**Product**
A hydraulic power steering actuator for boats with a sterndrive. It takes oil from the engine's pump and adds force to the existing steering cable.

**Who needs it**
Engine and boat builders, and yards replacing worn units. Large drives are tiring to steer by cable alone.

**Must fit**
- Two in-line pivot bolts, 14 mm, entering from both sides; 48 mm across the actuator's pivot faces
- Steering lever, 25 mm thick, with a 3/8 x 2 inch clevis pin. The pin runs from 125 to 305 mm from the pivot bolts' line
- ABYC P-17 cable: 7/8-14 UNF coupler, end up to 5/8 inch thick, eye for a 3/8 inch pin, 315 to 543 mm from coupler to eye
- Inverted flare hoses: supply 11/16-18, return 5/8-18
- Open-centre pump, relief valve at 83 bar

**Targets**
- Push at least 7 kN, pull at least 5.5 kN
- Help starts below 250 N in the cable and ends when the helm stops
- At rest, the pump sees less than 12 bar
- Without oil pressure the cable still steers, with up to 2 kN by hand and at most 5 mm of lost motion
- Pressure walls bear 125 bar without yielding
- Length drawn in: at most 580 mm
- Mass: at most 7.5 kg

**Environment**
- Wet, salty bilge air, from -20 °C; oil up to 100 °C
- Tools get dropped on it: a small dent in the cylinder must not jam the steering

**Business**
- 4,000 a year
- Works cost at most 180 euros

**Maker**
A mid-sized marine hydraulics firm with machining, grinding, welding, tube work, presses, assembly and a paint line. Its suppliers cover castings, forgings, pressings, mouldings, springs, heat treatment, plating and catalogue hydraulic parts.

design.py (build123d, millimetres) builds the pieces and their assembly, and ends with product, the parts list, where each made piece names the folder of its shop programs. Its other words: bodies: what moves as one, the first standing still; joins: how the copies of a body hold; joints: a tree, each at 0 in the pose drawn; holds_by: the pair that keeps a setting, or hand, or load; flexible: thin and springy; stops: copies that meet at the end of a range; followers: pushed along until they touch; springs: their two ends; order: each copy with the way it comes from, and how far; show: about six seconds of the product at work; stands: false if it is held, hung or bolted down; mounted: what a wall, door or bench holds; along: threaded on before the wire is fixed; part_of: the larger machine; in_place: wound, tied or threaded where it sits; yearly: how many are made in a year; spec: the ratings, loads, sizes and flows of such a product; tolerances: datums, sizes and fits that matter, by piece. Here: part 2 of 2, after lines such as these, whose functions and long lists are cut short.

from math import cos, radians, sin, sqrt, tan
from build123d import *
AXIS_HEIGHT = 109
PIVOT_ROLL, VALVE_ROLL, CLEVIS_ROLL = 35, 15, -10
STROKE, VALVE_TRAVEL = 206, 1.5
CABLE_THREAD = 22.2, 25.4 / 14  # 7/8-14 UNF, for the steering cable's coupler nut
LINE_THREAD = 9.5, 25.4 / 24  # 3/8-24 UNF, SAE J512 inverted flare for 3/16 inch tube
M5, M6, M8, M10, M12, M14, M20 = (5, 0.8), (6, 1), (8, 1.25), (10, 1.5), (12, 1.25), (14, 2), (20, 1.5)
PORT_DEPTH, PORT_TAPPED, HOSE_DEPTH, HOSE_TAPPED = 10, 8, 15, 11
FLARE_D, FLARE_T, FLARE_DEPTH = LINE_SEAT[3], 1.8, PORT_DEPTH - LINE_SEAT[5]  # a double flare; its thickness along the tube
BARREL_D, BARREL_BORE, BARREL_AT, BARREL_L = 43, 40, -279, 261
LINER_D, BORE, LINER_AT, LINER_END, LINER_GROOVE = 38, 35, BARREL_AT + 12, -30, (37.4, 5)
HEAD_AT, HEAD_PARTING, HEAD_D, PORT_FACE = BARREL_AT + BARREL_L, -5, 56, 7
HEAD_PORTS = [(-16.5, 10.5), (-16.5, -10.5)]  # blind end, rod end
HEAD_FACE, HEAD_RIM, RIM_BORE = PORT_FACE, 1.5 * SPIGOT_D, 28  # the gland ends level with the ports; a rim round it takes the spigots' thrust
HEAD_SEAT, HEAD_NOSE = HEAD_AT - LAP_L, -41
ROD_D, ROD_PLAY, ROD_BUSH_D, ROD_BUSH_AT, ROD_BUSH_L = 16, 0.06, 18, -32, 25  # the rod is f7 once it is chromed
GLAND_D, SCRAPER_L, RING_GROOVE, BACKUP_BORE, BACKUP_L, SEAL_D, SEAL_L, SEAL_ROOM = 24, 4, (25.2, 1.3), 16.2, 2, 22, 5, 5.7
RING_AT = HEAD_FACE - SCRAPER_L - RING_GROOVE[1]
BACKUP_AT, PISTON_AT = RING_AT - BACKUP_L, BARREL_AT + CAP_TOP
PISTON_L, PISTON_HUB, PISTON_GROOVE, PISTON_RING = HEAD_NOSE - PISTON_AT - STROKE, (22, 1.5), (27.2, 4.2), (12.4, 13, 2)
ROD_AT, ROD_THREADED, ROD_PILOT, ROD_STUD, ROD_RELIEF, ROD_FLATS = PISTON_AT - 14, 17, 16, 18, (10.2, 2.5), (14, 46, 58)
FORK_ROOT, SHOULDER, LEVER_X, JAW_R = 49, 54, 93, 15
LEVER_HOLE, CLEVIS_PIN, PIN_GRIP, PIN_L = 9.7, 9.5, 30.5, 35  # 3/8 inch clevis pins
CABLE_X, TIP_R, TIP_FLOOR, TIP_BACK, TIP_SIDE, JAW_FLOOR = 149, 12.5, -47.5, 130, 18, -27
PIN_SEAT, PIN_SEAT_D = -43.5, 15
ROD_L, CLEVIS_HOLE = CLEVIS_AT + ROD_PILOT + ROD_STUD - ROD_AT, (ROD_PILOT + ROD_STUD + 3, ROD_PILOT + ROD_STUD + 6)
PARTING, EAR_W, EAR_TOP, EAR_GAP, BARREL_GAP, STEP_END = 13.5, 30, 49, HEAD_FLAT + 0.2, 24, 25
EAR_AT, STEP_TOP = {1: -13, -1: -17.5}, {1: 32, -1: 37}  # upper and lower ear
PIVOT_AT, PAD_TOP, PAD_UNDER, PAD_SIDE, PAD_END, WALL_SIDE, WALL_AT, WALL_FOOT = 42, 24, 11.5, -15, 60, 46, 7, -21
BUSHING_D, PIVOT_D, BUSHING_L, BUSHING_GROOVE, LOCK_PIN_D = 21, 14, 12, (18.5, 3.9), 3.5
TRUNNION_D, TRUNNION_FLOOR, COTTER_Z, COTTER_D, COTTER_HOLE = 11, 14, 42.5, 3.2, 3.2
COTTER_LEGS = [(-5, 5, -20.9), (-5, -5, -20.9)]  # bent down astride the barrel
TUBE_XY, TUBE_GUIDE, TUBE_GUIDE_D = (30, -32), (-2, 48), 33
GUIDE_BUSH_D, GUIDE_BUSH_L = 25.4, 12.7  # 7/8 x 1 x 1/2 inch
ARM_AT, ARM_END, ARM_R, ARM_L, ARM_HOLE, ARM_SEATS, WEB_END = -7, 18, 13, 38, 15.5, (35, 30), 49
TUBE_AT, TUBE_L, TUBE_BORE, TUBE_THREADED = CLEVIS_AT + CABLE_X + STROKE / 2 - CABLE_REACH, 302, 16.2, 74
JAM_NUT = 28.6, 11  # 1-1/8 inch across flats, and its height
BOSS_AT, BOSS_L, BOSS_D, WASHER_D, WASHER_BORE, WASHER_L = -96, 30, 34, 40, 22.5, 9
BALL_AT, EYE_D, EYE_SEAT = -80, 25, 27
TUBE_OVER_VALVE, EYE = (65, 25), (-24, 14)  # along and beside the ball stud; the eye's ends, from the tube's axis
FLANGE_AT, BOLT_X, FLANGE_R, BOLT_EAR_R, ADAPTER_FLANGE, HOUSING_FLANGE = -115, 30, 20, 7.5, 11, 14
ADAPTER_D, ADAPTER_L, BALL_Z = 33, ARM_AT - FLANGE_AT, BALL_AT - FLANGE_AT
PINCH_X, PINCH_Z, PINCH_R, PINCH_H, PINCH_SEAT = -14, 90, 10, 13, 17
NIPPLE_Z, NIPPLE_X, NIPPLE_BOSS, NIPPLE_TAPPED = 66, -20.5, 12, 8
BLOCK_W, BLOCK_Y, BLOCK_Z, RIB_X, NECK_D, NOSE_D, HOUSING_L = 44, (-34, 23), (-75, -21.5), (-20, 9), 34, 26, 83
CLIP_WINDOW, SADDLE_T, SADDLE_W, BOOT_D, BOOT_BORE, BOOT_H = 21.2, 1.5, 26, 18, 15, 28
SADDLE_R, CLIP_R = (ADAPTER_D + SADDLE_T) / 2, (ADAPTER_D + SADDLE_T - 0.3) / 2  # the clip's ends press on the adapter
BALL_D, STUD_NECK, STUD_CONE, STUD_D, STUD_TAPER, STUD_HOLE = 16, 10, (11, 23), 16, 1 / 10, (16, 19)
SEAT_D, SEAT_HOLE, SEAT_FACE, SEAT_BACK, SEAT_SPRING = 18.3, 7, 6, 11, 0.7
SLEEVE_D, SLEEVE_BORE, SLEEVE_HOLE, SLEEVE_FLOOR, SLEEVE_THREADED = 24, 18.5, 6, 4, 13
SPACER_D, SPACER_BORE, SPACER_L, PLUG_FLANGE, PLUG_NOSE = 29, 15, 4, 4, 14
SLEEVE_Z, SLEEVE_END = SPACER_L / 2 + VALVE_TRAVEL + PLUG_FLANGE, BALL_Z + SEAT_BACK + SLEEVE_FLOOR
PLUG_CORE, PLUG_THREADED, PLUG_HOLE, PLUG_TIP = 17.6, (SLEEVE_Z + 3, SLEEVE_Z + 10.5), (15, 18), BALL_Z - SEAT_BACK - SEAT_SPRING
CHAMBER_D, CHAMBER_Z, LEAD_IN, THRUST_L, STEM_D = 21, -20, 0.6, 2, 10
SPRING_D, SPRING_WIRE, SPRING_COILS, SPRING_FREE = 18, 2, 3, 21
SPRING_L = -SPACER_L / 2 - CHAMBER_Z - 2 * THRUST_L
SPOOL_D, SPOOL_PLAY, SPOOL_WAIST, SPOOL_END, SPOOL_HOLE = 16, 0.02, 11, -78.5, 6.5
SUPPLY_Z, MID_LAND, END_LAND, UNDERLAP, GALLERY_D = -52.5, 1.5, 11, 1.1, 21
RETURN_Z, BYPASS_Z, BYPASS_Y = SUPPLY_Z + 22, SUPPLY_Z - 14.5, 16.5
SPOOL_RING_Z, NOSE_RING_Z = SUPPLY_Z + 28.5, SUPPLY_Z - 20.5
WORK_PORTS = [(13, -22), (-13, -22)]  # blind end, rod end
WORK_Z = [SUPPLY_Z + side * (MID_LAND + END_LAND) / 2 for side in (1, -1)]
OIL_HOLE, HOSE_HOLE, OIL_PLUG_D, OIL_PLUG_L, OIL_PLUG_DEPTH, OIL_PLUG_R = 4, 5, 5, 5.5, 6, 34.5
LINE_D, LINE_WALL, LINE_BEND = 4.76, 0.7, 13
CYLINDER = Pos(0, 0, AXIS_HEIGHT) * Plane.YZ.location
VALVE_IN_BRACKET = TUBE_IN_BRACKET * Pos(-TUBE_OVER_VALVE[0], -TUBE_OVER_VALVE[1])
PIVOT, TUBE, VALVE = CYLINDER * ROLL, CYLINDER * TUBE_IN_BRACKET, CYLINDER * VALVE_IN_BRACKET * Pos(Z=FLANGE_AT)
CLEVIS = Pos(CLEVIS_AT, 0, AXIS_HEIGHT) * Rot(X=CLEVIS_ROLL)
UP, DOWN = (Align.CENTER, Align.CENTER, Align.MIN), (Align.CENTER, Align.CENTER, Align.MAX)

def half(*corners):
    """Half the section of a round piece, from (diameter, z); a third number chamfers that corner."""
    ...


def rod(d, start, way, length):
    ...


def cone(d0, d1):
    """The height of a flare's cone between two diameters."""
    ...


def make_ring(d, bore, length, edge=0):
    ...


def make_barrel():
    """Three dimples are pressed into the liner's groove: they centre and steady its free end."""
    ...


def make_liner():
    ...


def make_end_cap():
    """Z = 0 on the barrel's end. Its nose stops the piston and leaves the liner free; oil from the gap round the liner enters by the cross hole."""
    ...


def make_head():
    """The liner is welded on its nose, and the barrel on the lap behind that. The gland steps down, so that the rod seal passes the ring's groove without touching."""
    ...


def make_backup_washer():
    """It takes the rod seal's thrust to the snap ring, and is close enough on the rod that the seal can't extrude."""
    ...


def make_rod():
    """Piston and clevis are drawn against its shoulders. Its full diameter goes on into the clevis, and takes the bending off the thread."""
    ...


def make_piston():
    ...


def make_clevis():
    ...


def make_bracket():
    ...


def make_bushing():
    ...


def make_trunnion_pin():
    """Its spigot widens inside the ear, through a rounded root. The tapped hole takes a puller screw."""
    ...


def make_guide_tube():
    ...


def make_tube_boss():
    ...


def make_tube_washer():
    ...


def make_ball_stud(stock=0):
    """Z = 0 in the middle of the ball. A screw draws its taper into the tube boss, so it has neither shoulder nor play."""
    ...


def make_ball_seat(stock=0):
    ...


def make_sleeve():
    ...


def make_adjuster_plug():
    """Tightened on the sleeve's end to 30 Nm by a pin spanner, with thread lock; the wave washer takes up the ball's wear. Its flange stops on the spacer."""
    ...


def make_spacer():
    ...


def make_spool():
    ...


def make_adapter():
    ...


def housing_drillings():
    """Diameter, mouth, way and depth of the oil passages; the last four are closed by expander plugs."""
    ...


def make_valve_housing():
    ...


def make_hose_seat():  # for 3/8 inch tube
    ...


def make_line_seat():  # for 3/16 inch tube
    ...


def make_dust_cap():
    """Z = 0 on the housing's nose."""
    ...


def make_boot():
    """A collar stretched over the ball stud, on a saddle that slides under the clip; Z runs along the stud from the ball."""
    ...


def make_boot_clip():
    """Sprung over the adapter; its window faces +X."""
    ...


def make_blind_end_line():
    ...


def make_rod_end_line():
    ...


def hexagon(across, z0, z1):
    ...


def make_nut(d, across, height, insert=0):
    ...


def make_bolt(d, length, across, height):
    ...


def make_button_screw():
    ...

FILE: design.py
def make_cap_screw(d, length, head_d, key):
    with BuildPart() as screw:
        revolve(half((0, -length), (d, -length, 0.6), (d, 0), (head_d, 0), (head_d, d, 0.5), (0, d)), Axis.Z)
        with BuildSketch(Plane.XY.offset(d)):
            RegularPolygon(key / 2, 6, major_radius=False)
        extrude(amount=-0.55 * d, mode=Mode.SUBTRACT)
    return screw.part

def make_oil_plug():
    """A soft ribbed sleeve that goes in loose; it is drawn as the ball that is driven into it has spread it against the wall."""
    d = OIL_PLUG_D + 0.01
    with BuildPart() as plug:
        revolve(half((0, -1.5), (d - 1.5, -1.5), (d - 1.5, 0), (d, 0), (d, -OIL_PLUG_L, 0.3), (0, -OIL_PLUG_L)), Axis.Z)
    return plug.part


def make_flare_nut():
    """Z = 0 at its nose, which is hollowed to the flare's cone."""
    bore = LINE_D + 0.2
    with BuildPart() as nut:
        revolve(half((0, 0), (7.9, 0), (7.9, 1.5), (LINE_THREAD[0], 1.5), (LINE_THREAD[0], 9.7), (0, 9.7)), Axis.Z)
        add(hexagon(9.6, 9.7, 14.3))
        Hole(bore / 2)
        Cone(FLARE_D / 2, bore / 2, cone(FLARE_D, bore), align=UP, mode=Mode.SUBTRACT)
    return nut.part


def make_o_ring(bore, cord):
    with BuildPart() as ring:
        Torus((bore + cord) / 2, cord / 2)
    return ring.part


def make_rod_seal():
    """A U-cup with its lips toward the oil."""
    with BuildPart() as seal:
        revolve(half((ROD_D - 0.8, 0), (17.5, 0), (19, 2.4), (20.5, 0), (SEAL_D + 0.7, 0), (SEAL_D, 2.5), (SEAL_D, SEAL_L), (ROD_D, SEAL_L), (ROD_D, 2.5)), Axis.Z)
    return seal.part


def make_scraper():
    with BuildPart() as scraper:
        revolve(half((17, 0), (GLAND_D + 0.2, 0), (GLAND_D + 0.2, SCRAPER_L), (19, SCRAPER_L), (17, SCRAPER_L + 2), (ROD_D - 0.6, SCRAPER_L + 2)), Axis.Z)
    return scraper.part


def make_snap_ring():
    with BuildPart() as ring:
        add(make_ring(RING_GROOVE[0], 20.4, 1.2))
        with Locations((11, 0, 0)):
            Box(6, 5, 5, mode=Mode.SUBTRACT)
    return ring.part


def make_cotter(d, grip, legs):
    """A doubled half-round wire along X through its hole, with its legs opened."""
    back, front = -grip / 2 - d * 0.3, grip / 2 + d * 0.1
    sides = [[Vector(back, s * d / 4) + Vector(leg), (back, s * d / 4), (front, s * d / 4), (front + 0.7 * d, s * 0.85 * d), (front + 1.9 * d, s * 0.85 * d)] for s, leg in zip((1, -1), legs)]
    with BuildPart() as cotter:
        with BuildLine() as path:
            FilletPolyline(*sides[0], *sides[1][::-1], radius=d * 0.55)
        with BuildSketch(Plane.YZ):
            Circle(0.45 * d)
            split(bisect_by=Plane.YZ.offset(0.05))
        sweep(path=path.wire())
    return cotter.part


def make_cable_pin():
    """Z = 0 under the head."""
    with BuildPart() as pin:
        revolve(half((0, -3), (13, -3, 0.8), (13, 0), (CLEVIS_PIN, 0), (CLEVIS_PIN, PIN_L, 1.5), (0, PIN_L)), Axis.Z)
        add(rod(2.4, (-10, 0, PIN_GRIP), (1, 0, 0), 20), mode=Mode.SUBTRACT)
    return pin.part


def make_grease_nipple():
    with BuildPart() as nipple:
        revolve(half((0, -5.5), (M6[0], -5.5), (M6[0], 0), (7, 0), (7, 3), (0, 3)), Axis.Z)
        add(hexagon(9, 2, 16))
        revolve(Pos(0, 0, 11.5) * Rot(Y=90) * half((0, 0), (4.6, 0), (4.6, 8), (6.5, 9), (6.5, 11), (4, 13), (0, 13)), Axis((0, 0, 11.5), (1, 0, 0)))
    return nipple.part


def make_shipping_plug():
    with BuildPart() as plug:
        revolve(half((13.6, -1.5), (21.5, -1.5, 0.4), (21.5, 0), (TUBE_BORE + 0.08, 0), (TUBE_BORE + 0.08, 6), (15.4, 10), (0, 10), (0, 9), (13.6, 9)), Axis.Z)
    return plug.part


def facing(start, way):
    return Plane(start, z_dir=way).location


FLIP, ALONG_X, ALONG_Y = Rot(X=180), Rot(Y=90), Rot(X=-90)
PISTON_SEAL_AT = PISTON_AT + (PISTON_L - PISTON_HUB[1]) / 2
STUD = VALVE * Pos(Z=BALL_Z) * ALONG_X
EYE_TOP = TUBE_OVER_VALVE[0] + EYE[1]
CABLE_PIN = CLEVIS * Pos(CABLE_X, TUBE_XY[0], PIN_SEAT) * Rot(Z=-130)
PIVOTS = [PIVOT * Pos(Z=PIVOT_AT) * Rot(X=-90 * side) * Pos(Z=PAD_TOP - BUSHING_L) for side in (1, -1)]
LINE_PORTS = [CYLINDER * Pos(*port, PORT_FACE) for port in HEAD_PORTS] + [VALVE * Pos(*port, BLOCK_Z[0]) * FLIP for port in WORK_PORTS]

if __name__ == "__main__":
    bushing, trunnion_pin, ball_seat, thrust_washer, hose_seat = make_bushing(), make_trunnion_pin(), make_ball_seat(), make_ring(20, 10.5, THRUST_L), make_hose_seat()
    flare_nut, shipping_plug, oil_plug, flange_bolt, flange_washer = make_flare_nut(), make_shipping_plug(), make_oil_plug(), make_bolt(8, 25, 13, 5.3), make_ring(14.8, 8.1, 2)
    line_seat, guide_bush = make_line_seat(), make_ring(GUIDE_BUSH_D, CABLE_THREAD[0] + 0.1, GUIDE_BUSH_L, 0.4)
    assembly = Compound(children=[
        CYLINDER * make_bracket(),  # Bracket-1
        *[place * bushing for place in PIVOTS],  # Bushing
        *[place * facing((-BUSHING_GROOVE[0] / 2, 0, BUSHING_L / 2), (-1, 0, 0)) * make_ring(LOCK_PIN_D, 2, 10, 0.3) for place in PIVOTS],  # Bushing pin
        *[TUBE * Pos(Z=z) * guide_bush for z in (TUBE_GUIDE[0] + 0.5, TUBE_GUIDE[1] - GUIDE_BUSH_L - 0.5)],  # Guide bush

        CYLINDER * make_head(),  # Head-1
        PIVOT * Pos(Z=BARREL_AT) * make_barrel(),  # Barrel-1
        CYLINDER * Pos(Z=BARREL_AT) * make_end_cap(),  # End cap-1
        CYLINDER * Pos(Z=LINER_AT) * make_liner(),  # Liner-1
        CYLINDER * Pos(Z=ROD_BUSH_AT) * make_ring(ROD_BUSH_D, ROD_D + 0.02, ROD_BUSH_L, 0.3),  # Rod bush-1
        CYLINDER * Pos(Z=BACKUP_AT - SEAL_L) * make_rod_seal(),  # Rod seal-1
        CYLINDER * Pos(Z=BACKUP_AT) * make_backup_washer(),  # Backup washer-1

        CYLINDER * Pos(Z=HEAD_FACE - SCRAPER_L) * make_scraper(),  # Scraper-1
        CYLINDER * Pos(Z=RING_AT) * make_snap_ring(),  # Snap ring-1
        *[CYLINDER * Rot(X=-90 * side) * Pos(Z=TRUNNION_FLOOR) * trunnion_pin for side in (1, -1)],  # Trunnion pin
        Pos((PARTING + EAR_AT[1]) / 2, 0, AXIS_HEIGHT + COTTER_Z) * make_cotter(COTTER_D, PARTING - EAR_AT[1], COTTER_LEGS),  # Upper cotter-1
        Pos((PARTING + EAR_AT[-1]) / 2, 0, AXIS_HEIGHT - COTTER_Z) * FLIP * make_cotter(COTTER_D, PARTING - EAR_AT[-1], COTTER_LEGS),  # Lower cotter-1
        CYLINDER * Pos(Z=ROD_AT) * make_rod(),  # Rod-1
        CYLINDER * Pos(Z=PISTON_AT) * make_piston(),  # Piston-1
        CYLINDER * Pos(Z=PISTON_AT + PISTON_RING[1]) * make_o_ring(10, 1.5),  # Piston bore seal-1
        CYLINDER * Pos(Z=PISTON_SEAL_AT) * make_o_ring(27, 3),  # Piston energiser-1
        CYLINDER * Pos(Z=PISTON_SEAL_AT - 2) * make_ring(BORE, BORE - 3, 4),  # Piston ring-1
        CYLINDER * Pos(Z=PISTON_AT) * FLIP * make_nut(10, 16, 8.4, 3),  # Piston nut-1
        CLEVIS * make_clevis(),  # Clevis-1
        CABLE_PIN * make_cable_pin(),  # Cable pin-1
        CABLE_PIN * Pos(Z=PIN_GRIP) * Rot(Z=180) * make_cotter(2, CLEVIS_PIN, [(-1, 5, 0), (-1, -5, 0)]),  # Cable cotter-1
        TUBE * Pos(Z=TUBE_AT) * Rot(Z=30) * make_guide_tube(),  # Guide tube-1
        *[TUBE * place * shipping_plug for place in (Pos(Z=TUBE_AT), Pos(Z=TUBE_AT + TUBE_L) * FLIP)],  # Shipping plug
        TUBE * Pos(Z=BALL_AT) * make_tube_boss(),  # Tube boss-1
        TUBE * Pos(Z=BOSS_AT + BOSS_L) * make_tube_washer(),  # Tube washer-1
        TUBE * Pos(Z=BOSS_AT + BOSS_L + WASHER_L) * Rot(Z=-VALVE_ROLL) * make_nut(CABLE_THREAD[0], *JAM_NUT),  # Tube nut-1
        STUD * make_ball_stud(),  # Ball stud-1
        STUD * Pos(Z=EYE_TOP) * make_ring(24, 8.4, 2),  # Stud washer-1
        STUD * Pos(Z=EYE_TOP + 2) * make_button_screw(),  # Stud screw, thread lock-1
        STUD * make_boot(),  # Boot-1
        VALVE * Pos(ADAPTER_D / 2 + SADDLE_T - CLIP_R, 0, BALL_Z) * make_boot_clip(),  # Boot clip-1
        CYLINDER * VALVE_IN_BRACKET * Pos(Z=ARM_END) * make_ring(28, 15, 2.5),  # Valve washer-1
        CYLINDER * VALVE_IN_BRACKET * Pos(Z=ARM_END + 2.5) * make_bolt(14, 60, 21, 8.8),  # Valve bolt-1
        VALVE * make_adapter(),  # Adapter-1
        VALVE * Pos(PINCH_X, PINCH_H, PINCH_Z) * ALONG_Y * flange_washer,  # Pinch washer-1
        VALVE * Pos(PINCH_X, PINCH_H + 2, PINCH_Z) * ALONG_Y * make_bolt(8, 30, 13, 5.3),  # Pinch bolt-1
        VALVE * Pos(NIPPLE_X, 0, NIPPLE_Z) * Rot(Y=-90) * Rot(Z=110) * make_grease_nipple(),  # Grease nipple-1
        VALVE * make_sleeve(),  # Sleeve-1
        *[VALVE * Pos(Z=BALL_Z) * turn * ball_seat for turn in (Rot(), FLIP)],  # Ball seat
        VALVE * Pos(Z=PLUG_TIP) * make_ring(16, 8.4, 0.5),  # Seat spring-1
        VALVE * make_adjuster_plug(),  # Adjuster plug-1
        VALVE * Pos(Z=-SPACER_L / 2) * make_spacer(),  # Spacer-1
        *[VALVE * Pos(Z=z) * thrust_washer for z in (-SPACER_L / 2 - THRUST_L, CHAMBER_Z)],  # Thrust washer
        VALVE * Pos(Z=CHAMBER_Z + THRUST_L) * make_ring(SPRING_D, SPRING_D - 2 * SPRING_WIRE, SPRING_L),  # Centring spring-1
        VALVE * make_spool(),  # Spool-1
        VALVE * Pos(Z=SPOOL_RING_Z) * make_o_ring(12.5, 2),  # Spool seal-1
        VALVE * Pos(Z=SPOOL_END - 1.6) * make_ring(12, 6.4, 1.6),  # Spool washer-1
        VALVE * Pos(Z=SPOOL_END - 1.6) * FLIP * make_cap_screw(6, 90, 10, 5),  # Spool screw, thread lock-1
        VALVE * make_valve_housing(),  # Valve housing-1
        VALVE * Pos(Z=NOSE_RING_Z) * make_o_ring(15.5, 2),  # Housing seal-1
        *[VALVE * facing(mouth + way * (OIL_PLUG_DEPTH - OIL_PLUG_L), -way) * oil_plug for _, mouth, way, _ in housing_drillings()[-4:]],  # Oil plug
        *[VALVE * facing((0, BLOCK_Y[0] + HOSE_DEPTH, z), (0, -1, 0)) * hose_seat for z in (SUPPLY_Z, RETURN_Z)],  # Hose seat
        *[VALVE * Pos(x, 0, -HOUSING_FLANGE - 2) * flange_washer for x in (BOLT_X, -BOLT_X)],  # Flange washer
        *[VALVE * Pos(x, 0, -HOUSING_FLANGE - 2) * FLIP * Rot(Z=30) * flange_bolt for x in (BOLT_X, -BOLT_X)],  # Flange bolt
        VALVE * Pos(Z=-HOUSING_L) * make_dust_cap(),  # Dust cap-1
        PIVOT * make_blind_end_line(),  # Blind end line-1
        PIVOT * make_rod_end_line(),  # Rod end line-1
        *[port * Pos(Z=-PORT_DEPTH) * line_seat for port in LINE_PORTS],  # Line seat
        *[port * Pos(Z=FLARE_T - FLARE_DEPTH) * flare_nut for port in LINE_PORTS],  # Flare nut
    ])

BLACK, IRON, STEEL = "#1b1b1f paint", "ductile iron", "structural steel S355"
FREE_CUTTING, CASE_STEEL = "free-cutting steel 11SMnPb30", "case-hardening steel 16MnCr5"


def made(name, material, finish, **more):
    return {name: {"folder": name.lower().replace(" ", "_"), "material": material, "finish": finish, **more}}


def put(copies, way=None, travel=0):
    step = {"put": [copies] if isinstance(copies, str) else copies}
    return {**step, "from": way, "travel": travel} if travel else step


def heading(place, way):
    return (place * Pos(way)).position - place.position


def in_valve(*point):
    return (VALVE * Pos(*point)).position


def thread(size, male, start, end):
    return {"male": male, "d": size[0], "pitch": size[1], "from": [0, 0, start], "to": [0, 0, end]}


def oil(inlet, outlet, opened, shut):
    return {"of": "hydraulic oil", "bar": PRESSURE, "in": inlet, "out": outlet, "open": {"valve": opened}, "shut": {"valve": shut}}


PRESSURE, THRUST, CABLE_FORCE = 83, 8000, 2000  # the pump's relief setting in bar; the piston's force, and a hand's full force through the helm, in N
SUPPLY, RETURN = (in_valve(0, BLOCK_Y[0] + HOSE_DEPTH, z) for z in (SUPPLY_Z, RETURN_Z))
BLIND_END, ROD_END = (BARREL_AT - 5, 0, AXIS_HEIGHT), (HEAD_NOSE - 20, 0, AXIS_HEIGHT + (ROD_D + BORE) / 4)
OUT, BACK, STUD_WAY = (1, 0, 0), (-1, 0, 0), heading(VALVE, (1, 0, 0))
product = {
    "name": "Sterndrive power steering actuator",
    "yearly": 4000,
    "pieces": {
        **made("Bracket", IRON, BLACK),
        **made("Bushing", CASE_STEEL, BLACK, inside="steel"),
        **made("Trunnion pin", "alloy steel 42CrMo4", "blackened steel"),
        **made("Head", STEEL, BLACK),
        **made("Barrel", STEEL, BLACK, set=True),
        **made("End cap", STEEL, BLACK),
        **made("Liner", STEEL, "steel"),
        **made("Rod", "steel C45", "chrome", threads=[thread(M10, True, 0, ROD_THREADED), thread(M12, True, ROD_L - ROD_STUD + ROD_RELIEF[1], ROD_L)]),
        **made("Piston", "cast iron", "steel"),
        **made("Clevis", "steel C45", BLACK, threads=[{**thread(M12, False, 0, 0), "from": [ROD_PILOT, 0, 0], "to": [CLEVIS_HOLE[0], 0, 0]}]),
        **made("Guide tube", "alloy steel 42CrMo4", "chrome", threads=[thread(CABLE_THREAD, True, 0, TUBE_THREADED)]),
        **made("Tube boss", IRON, BLACK, threads=[thread(CABLE_THREAD, False, BOSS_AT - BALL_AT, BOSS_AT + BOSS_L - BALL_AT)]),
        **made("Tube washer", FREE_CUTTING, BLACK),
        **made("Ball stud", "alloy steel 42CrMo4", BLACK),
        **made("Ball seat", CASE_STEEL, "steel"),
        **made("Boot", "rubber CR", "black rubber"),
        **made("Boot clip", "stainless spring steel 301", BLACK, flexible=True),
        **made("Adapter", IRON, BLACK),
        **made("Sleeve", "steel C45", "steel", threads=[thread(M20, False, SLEEVE_Z, SLEEVE_Z + SLEEVE_THREADED)]),
        **made("Adjuster plug", FREE_CUTTING, "steel", threads=[thread(M20, True, *PLUG_THREADED), thread(M6, False, -SPACER_L / 2, PLUG_HOLE[0] - SPACER_L / 2)]),
        **made("Spacer", FREE_CUTTING, "steel"),
        **made("Centring spring", "spring steel", "steel"),
        **made("Spool", CASE_STEEL, "steel"),
        **made("Valve housing", "cast iron", BLACK),
        **made("Hose seat", "brass C360", "brass"),
        **made("Line seat", "brass C360", "brass"),
        **made("Dust cap", FREE_CUTTING, BLACK),
        **made("Backup washer", "steel C45", "steel"),
        **made("Blind end line", "mild steel S235", BLACK, set=True),
        **made("Rod end line", "mild steel S235", BLACK, set=True),
        "Bushing pin": {"bought": "spring pin ISO 8752 3.5x10", "material": "stainless spring steel 301", "finish": BLACK},
        "Upper cotter": {"bought": "split pin ISO 1234 3.2x50 A4", "material": "stainless steel 316", "finish": BLACK},
        "Lower cotter": {"bought": "split pin ISO 1234 3.2x56 A4", "material": "stainless steel 316", "finish": BLACK},
        "Guide bush": {"bought": "PTFE-lined bronze wrapped bush 7/8 x 1 x 1/2 inch", "material": "phosphor bronze", "finish": "bronze"},
        "Rod bush": {"bought": "bronze wrapped bush ISO 3547 16x18x25", "material": "phosphor bronze", "finish": "bronze"},
        "Piston bore seal": {"bought": "ORING 10x1.5", "material": "rubber NBR"},
        "Rod seal": {"bought": "U-cup rod seal 16x22x5", "material": "rubber NBR", "finish": "black rubber"},
        "Thrust washer": {"bought": "ISO7089 M10"},
        "Scraper": {"bought": "metal-cased rod scraper 16x24x4/6", "material": "rubber NBR", "finish": "black rubber"},
        "Snap ring": {"bought": "lugless retaining ring 24x1.2 with a removal notch, for a DIN 472 groove", "material": "stainless spring steel 301", "finish": "steel", "flexible": True},
        "Piston energiser": {"bought": "ORING 27x3", "material": "rubber NBR"},
        "Piston ring": {"bought": "polyurethane piston seal ring 35x32x4", "material": "TPU", "finish": "blue plastic"},
        "Piston nut": {"bought": "ISO7040 M10"},
        "Cable pin": {"bought": "clevis pin 3/8 x 1-3/8 inch", "material": "steel C45", "finish": "copper"},
        "Cable cotter": {"bought": "split pin ISO 1234 2x20 A4", "material": "stainless steel 316", "finish": "stainless steel"},
        "Shipping plug": {"bought": "tapered plug for 16 mm bore", "material": "LDPE", "finish": "#e0343c plastic"},
        "Tube nut": {"bought": "bulkhead lock nut 7/8-14 UNF", "material": "steel C45", "finish": BLACK, "threads": [thread(CABLE_THREAD, False, 0, JAM_NUT[1])]},
        "Stud washer": {"bought": "large washer ISO 7093 M8", "material": "mild steel S235", "finish": BLACK},
        "Stud screw, thread lock": {"bought": "flanged button screw M8x16, ISO 7380-2", "material": "bolt steel 23MnB4", "finish": BLACK, "threads": [thread(M8, True, 0, -16)]},
        "Valve washer": {"bought": "ISO7089 M14", "finish": BLACK},
        "Valve bolt": {"bought": "ISO4017 M14x60", "finish": BLACK},
        "Pinch washer": {"bought": "spring washer DIN 127 M8", "material": "spring steel", "finish": BLACK},
        "Pinch bolt": {"bought": "ISO4017 M8x30", "finish": BLACK},
        "Grease nipple": {"bought": "grease nipple DIN 71412 C M6, 90 degrees", "material": "mild steel S235", "finish": BLACK, "threads": [thread(M6, True, 0, -5.5)]},
        "Seat spring": {"bought": "DIN137 M8"},
        "Spool seal": {"bought": "ORING 12.5x2", "material": "rubber NBR"},
        "Housing seal": {"bought": "ORING 15.5x2", "material": "rubber NBR"},
        "Spool washer": {"bought": "ISO7089 M6"},
        "Spool screw, thread lock": {"bought": "ISO4762 M6x90"},
        "Oil plug": {"bought": "ball expander plug 5x5.5, 345 bar", "material": "stainless steel 303", "finish": BLACK},
        "Flange washer": {"bought": "spring washer DIN 127 M8", "material": "spring steel", "finish": BLACK},
        "Flange bolt": {"bought": "ISO4017 M8x25", "finish": BLACK},
        "Flare nut": {"bought": "SAE J512 inverted flare nut 3/8-24 for 3/16 inch tube", "material": "mild steel S235", "finish": BLACK, "threads": [thread(LINE_THREAD, True, 1.5, 9.7)]},
    },
    "bodies": {
        "frame": ["Bracket-1"],
        "rod": ["Rod-1", "Piston-1", "Piston bore seal-1", "Piston energiser-1", "Piston ring-1", "Piston nut-1", "Clevis-1", "Cable pin-1", "Cable cotter-1"],
        "spool": ["Guide tube-1", "Shipping plug-1", "Shipping plug-2", "Tube boss-1", "Tube washer-1", "Tube nut-1", "Ball stud-1", "Boot-1", "Stud washer-1", "Stud screw, thread lock-1",
                  "Sleeve-1", "Ball seat-1", "Ball seat-2", "Seat spring-1", "Adjuster plug-1", "Spool-1", "Spool seal-1", "Spool washer-1", "Spool screw, thread lock-1"],
        "plug washer": ["Thrust washer-1"],
        "spool washer": ["Thrust washer-2"],
    },
    "joins": [
        ["Barrel-1", "End cap-1", "weld"], ["Barrel-1", "Head-1", "weld"], ["Liner-1", "Head-1", "weld"],  # water-cooled resistance seam welds through the laps, oil-tight all round
        *[[f"{piece}-{n}", "Bracket-1", "press"] for piece in ("Bushing", "Bushing pin", "Guide bush") for n in (1, 2)],
        *[[f"Hose seat-{n}", "Valve housing-1", "press"] for n in (1, 2)],
        *[[f"Line seat-{n}", piece, "press"] for n, piece in enumerate(("Head-1", "Head-1", "Valve housing-1", "Valve housing-1"), 1)],
        *[[f"Oil plug-{n}", "Valve housing-1", "press"] for n in (1, 2, 3, 4)],
        *[[f"Shipping plug-{n}", "Guide tube-1", "press"] for n in (1, 2)],
        ["Ball stud-1", "Tube boss-1", "press"], ["Boot-1", "Ball stud-1", "press"],  # a self-holding taper, and a stretched collar
        ["Rod bush-1", "Head-1", "press"], ["Scraper-1", "Head-1", "press"], ["Dust cap-1", "Valve housing-1", "press"], ["Boot clip-1", "Adapter-1", "clamp"],
    ],
    "joints": [
        # Oil drives the rod and holds it against the drive
        {"name": "steer", "type": "turn-slide", "on": "frame", "moves": "rod", "at": [0, 0, AXIS_HEIGHT], "axis": OUT,
         "range": {"slide": [0, STROKE]}, "holds_by": ["Rod seal-1", "Rod-1"]},
        {"name": "valve", "type": "slide", "on": "frame", "moves": "spool", "at": VALVE.position, "axis": OUT, "range": [-VALVE_TRAVEL, VALVE_TRAVEL]},
        {"name": "plug washer", "type": "slide", "on": "frame", "moves": "plug washer", "at": VALVE.position, "axis": OUT, "range": [-VALVE_TRAVEL, 0]},
        {"name": "spool washer", "type": "slide", "on": "frame", "moves": "spool washer", "at": VALVE.position, "axis": OUT, "range": [0, VALVE_TRAVEL]},
    ],
    "stops": [
        {"joint": "steer.slide", "at": 0, "between": ["Piston-1", "End cap-1"]}, {"joint": "steer.slide", "at": STROKE, "between": ["Piston-1", "Head-1"]},
        {"joint": "valve", "at": -VALVE_TRAVEL, "between": ["Adjuster plug-1", "Spacer-1"]}, {"joint": "valve", "at": VALVE_TRAVEL, "between": ["Sleeve-1", "Adapter-1"]},
    ],
    "followers": [{"joint": "plug washer", "between": ["Thrust washer-1", "Adjuster plug-1"], "toward": 1},
                  {"joint": "spool washer", "between": ["Thrust washer-2", "Spool-1"], "toward": -1}],
    "springs": [{"copy": "Centring spring-1", "from": ["spool washer", in_valve(0, 0, CHAMBER_Z + THRUST_L)], "to": ["plug washer", in_valve(0, 0, CHAMBER_Z + THRUST_L + SPRING_L)]}],
    "order": [
        {"group": "piston", "steps": [put("Piston-1"), put("Piston bore seal-1", OUT, 15), put("Piston energiser-1", BACK, 20), put("Piston ring-1", BACK, 20)]},
        {"group": "piston and rod", "steps": [put("Rod-1"), put("@piston", BACK, 40), put("Piston nut-1", BACK, 20)]},  # 30 Nm, with the rod held by its flats
        {"group": "barrel", "steps": [put("End cap-1"), put("Barrel-1", OUT, 30)]},
        {"group": "liner", "steps": [put("Head-1"), put("Liner-1", BACK, 20)]},
        {"group": "cylinder", "steps": [
            put("@liner"), put("Rod bush-1", OUT, 45), put(["Line seat-1", "Line seat-2"], OUT, 20),
            put("@piston and rod", BACK, 400), put("@barrel", BACK, 270),  # the piston stands at mid stroke for the last weld
            *[put(f"{piece}-1", OUT, 110) for piece in ("Rod seal", "Backup washer", "Snap ring", "Scraper")]]},  # over a fitting sleeve that covers the rod's stud and flats
        {"group": "spool", "steps": [put("Spool-1"), put("Spool seal-1", OUT, 35)]},

        {"group": "housing", "steps": [
            put("Valve housing-1"), put("Housing seal-1", BACK, 20), put(["Hose seat-1", "Hose seat-2"], heading(VALVE, (0, -1, 0)), 25),
            put(["Line seat-3", "Line seat-4"], BACK, 20), *[put(f"Oil plug-{n}", heading(VALVE, -way), 12) for n, (_, _, way, _) in enumerate(housing_drillings()[-4:], 1)]]},
        {"group": "stud", "steps": [  # the taper is seated on a press, with the ball on a cupped anvil, so that the stud can't turn under its screw
            put("Ball stud-1"), put("Boot-1", STUD_WAY, 85), put("Boot clip-1", STUD_WAY, 100),
            put("Tube boss-1", STUD_WAY, 45), put("Stud washer-1", STUD_WAY, 10), put("Stud screw, thread lock-1", STUD_WAY, 20)]},

        {"group": "valve", "steps": [
            put("Adapter-1"), put("Sleeve-1", BACK, 60), put("Ball seat-1", BACK, 60),
            {"put": ["@stud"], "path": [[SEAT_FACE - BALL_D / 2, 0, 0], STUD_WAY * 40]},  # the boot's clip is spread and sprung over the adapter
            *[put(copy, BACK, 110) for copy in ("Ball seat-2", "Seat spring-1", "Adjuster plug-1", "Spacer-1", "Thrust washer-1",
                                                "Centring spring-1", "Thrust washer-2", "@spool", "@housing")],
            put(["Flange washer-1", "Flange washer-2"], BACK, 80), put(["Flange bolt-1", "Flange bolt-2"], BACK, 110),
            *[put(f"{piece}-1", BACK, 100) for piece in ("Spool washer", "Spool screw, thread lock", "Dust cap")],
            put("Grease nipple-1", -STUD_WAY, 10)]},
        *[{"group": line, "steps": [put(f"Flare nut-{n}"), put(f"{line}-1", OUT, 22), {"put": [f"Flare nut-{n + 2}"], "along": f"{line}-1"}]}
          for n, line in ((1, "Blind end line"), (2, "Rod end line"))],
        put("Bracket-1"),
        *[put(f"Bushing-{n}", heading(place, (0, 0, 1)), 20) for n, place in enumerate(PIVOTS, 1)],
        put(["Bushing pin-1", "Bushing pin-2"], heading(PIVOT, (-1, 0, 0)), 12),
        put("Guide bush-1", BACK, 20), put("Guide bush-2", OUT, 20),
        # The valve floats on its bolt until the guide tube slides freely; then the bolt is tightened to 130 Nm, and the pinch bolt locks it.
        put("@valve", BACK, 40), put("Valve washer-1", OUT, 10), put("Valve bolt-1", OUT, 65), put("Pinch washer-1", heading(VALVE, (0, 1, 0)), 10), put("Pinch bolt-1", heading(VALVE, (0, 1, 0)), 35),
        {"put": ["@Blind end line", "@Rod end line"], "path": [[-30, 0, 0], heading(PIVOT, (-90, 0, 0))]},
        put("@cylinder", BACK, 380),  # the flare nuts stand back on their lines meanwhile, and are screwed home after the trunnion pins are in
        # Split pins are pushed through straight, and only then opened
        put("Trunnion pin-1", (0, 0, 1), 50), put("Trunnion pin-2", (0, 0, -1), 70), {"put": ["Upper cotter-1", "Lower cotter-1"], "in_place": "opened"},
        {"group": "clevis", "steps": [put("Clevis-1"), put("Cable pin-1", heading(CLEVIS, (0, 0, -1)), 45), {"put": ["Cable cotter-1"], "in_place": "opened"}]},
        put("@clevis", OUT, 40),  # 40 Nm against the rod's shoulder, with thread lock and the rod held by its flats
        put("Tube washer-1", STUD_WAY, 60), put("Tube nut-1", STUD_WAY, 60), put("Guide tube-1", OUT, 180),  # the nut takes 90 Nm, the cable's coupler only 48
        put("Shipping plug-1", BACK, 15), put("Shipping plug-2", OUT, 15),
    ],
    "show": [
        {"move": {"steer.turn": PIVOT_ROLL - CLEVIS_ROLL}, "seconds": 0.8},
        {"move": {"valve": -VALVE_TRAVEL}, "seconds": 0.3}, {"move": {"steer.slide": STROKE}, "seconds": 2},
        {"move": {"valve": VALVE_TRAVEL}, "seconds": 0.5}, {"move": {"steer.slide": 0}, "seconds": 2}, {"move": {"valve": 0}, "seconds": 0.3},
    ],
    "tolerances": {  # the spool's play stays between 0.012 and 0.028
        "Valve housing": {"general": "ISO 2768-mK", "features": [{"at": [SPOOL_D / 2, 0, WORK_Z[1]], "size": "JS5", "ra": 0.2}]},
        "Spool": {"general": "ISO 2768-fH", "features": [{"at": [(SPOOL_D - SPOOL_PLAY) / 2, 0, RETURN_Z], "size": "js5", "ra": 0.2}]},
    },
    "stands": False,
    "mounted": ["Bushing-1", "Bushing-2"],
    "part_of": "sterndrive of a boat",
    "spec": {
        "size": [518, None, None], "grams": 6400, "use": "boat, vehicle, wet", "celsius": [-20, 100],
        "mates": [["Guide tube-1", "7/8-14"], ["Valve housing-1", "11/16-18"], ["Valve housing-1", "5/8-18"]],
        "loads": [*[{"in": f"{piece}-1", "bar": PRESSURE} for piece in ("Barrel", "Liner", "Valve housing", "Blind end line", "Rod end line")],
                  {"on": "Clevis-1", "newtons": THRUST, "way": BACK, "at": (CLEVIS * Pos(FORK_ROOT, 0)).position},
                  {"on": "Guide tube-1", "newtons": CABLE_FORCE, "way": OUT, "at": (TUBE * Pos(Z=TUBE_AT)).position}],
        "flows": [oil(SUPPLY, RETURN, 0, VALVE_TRAVEL), oil(SUPPLY, BLIND_END, -VALVE_TRAVEL, VALVE_TRAVEL), oil(SUPPLY, ROD_END, VALVE_TRAVEL, -VALVE_TRAVEL),
                  oil(BLIND_END, RETURN, VALVE_TRAVEL, -VALVE_TRAVEL), oil(ROD_END, RETURN, -VALVE_TRAVEL, VALVE_TRAVEL)],
    },
}
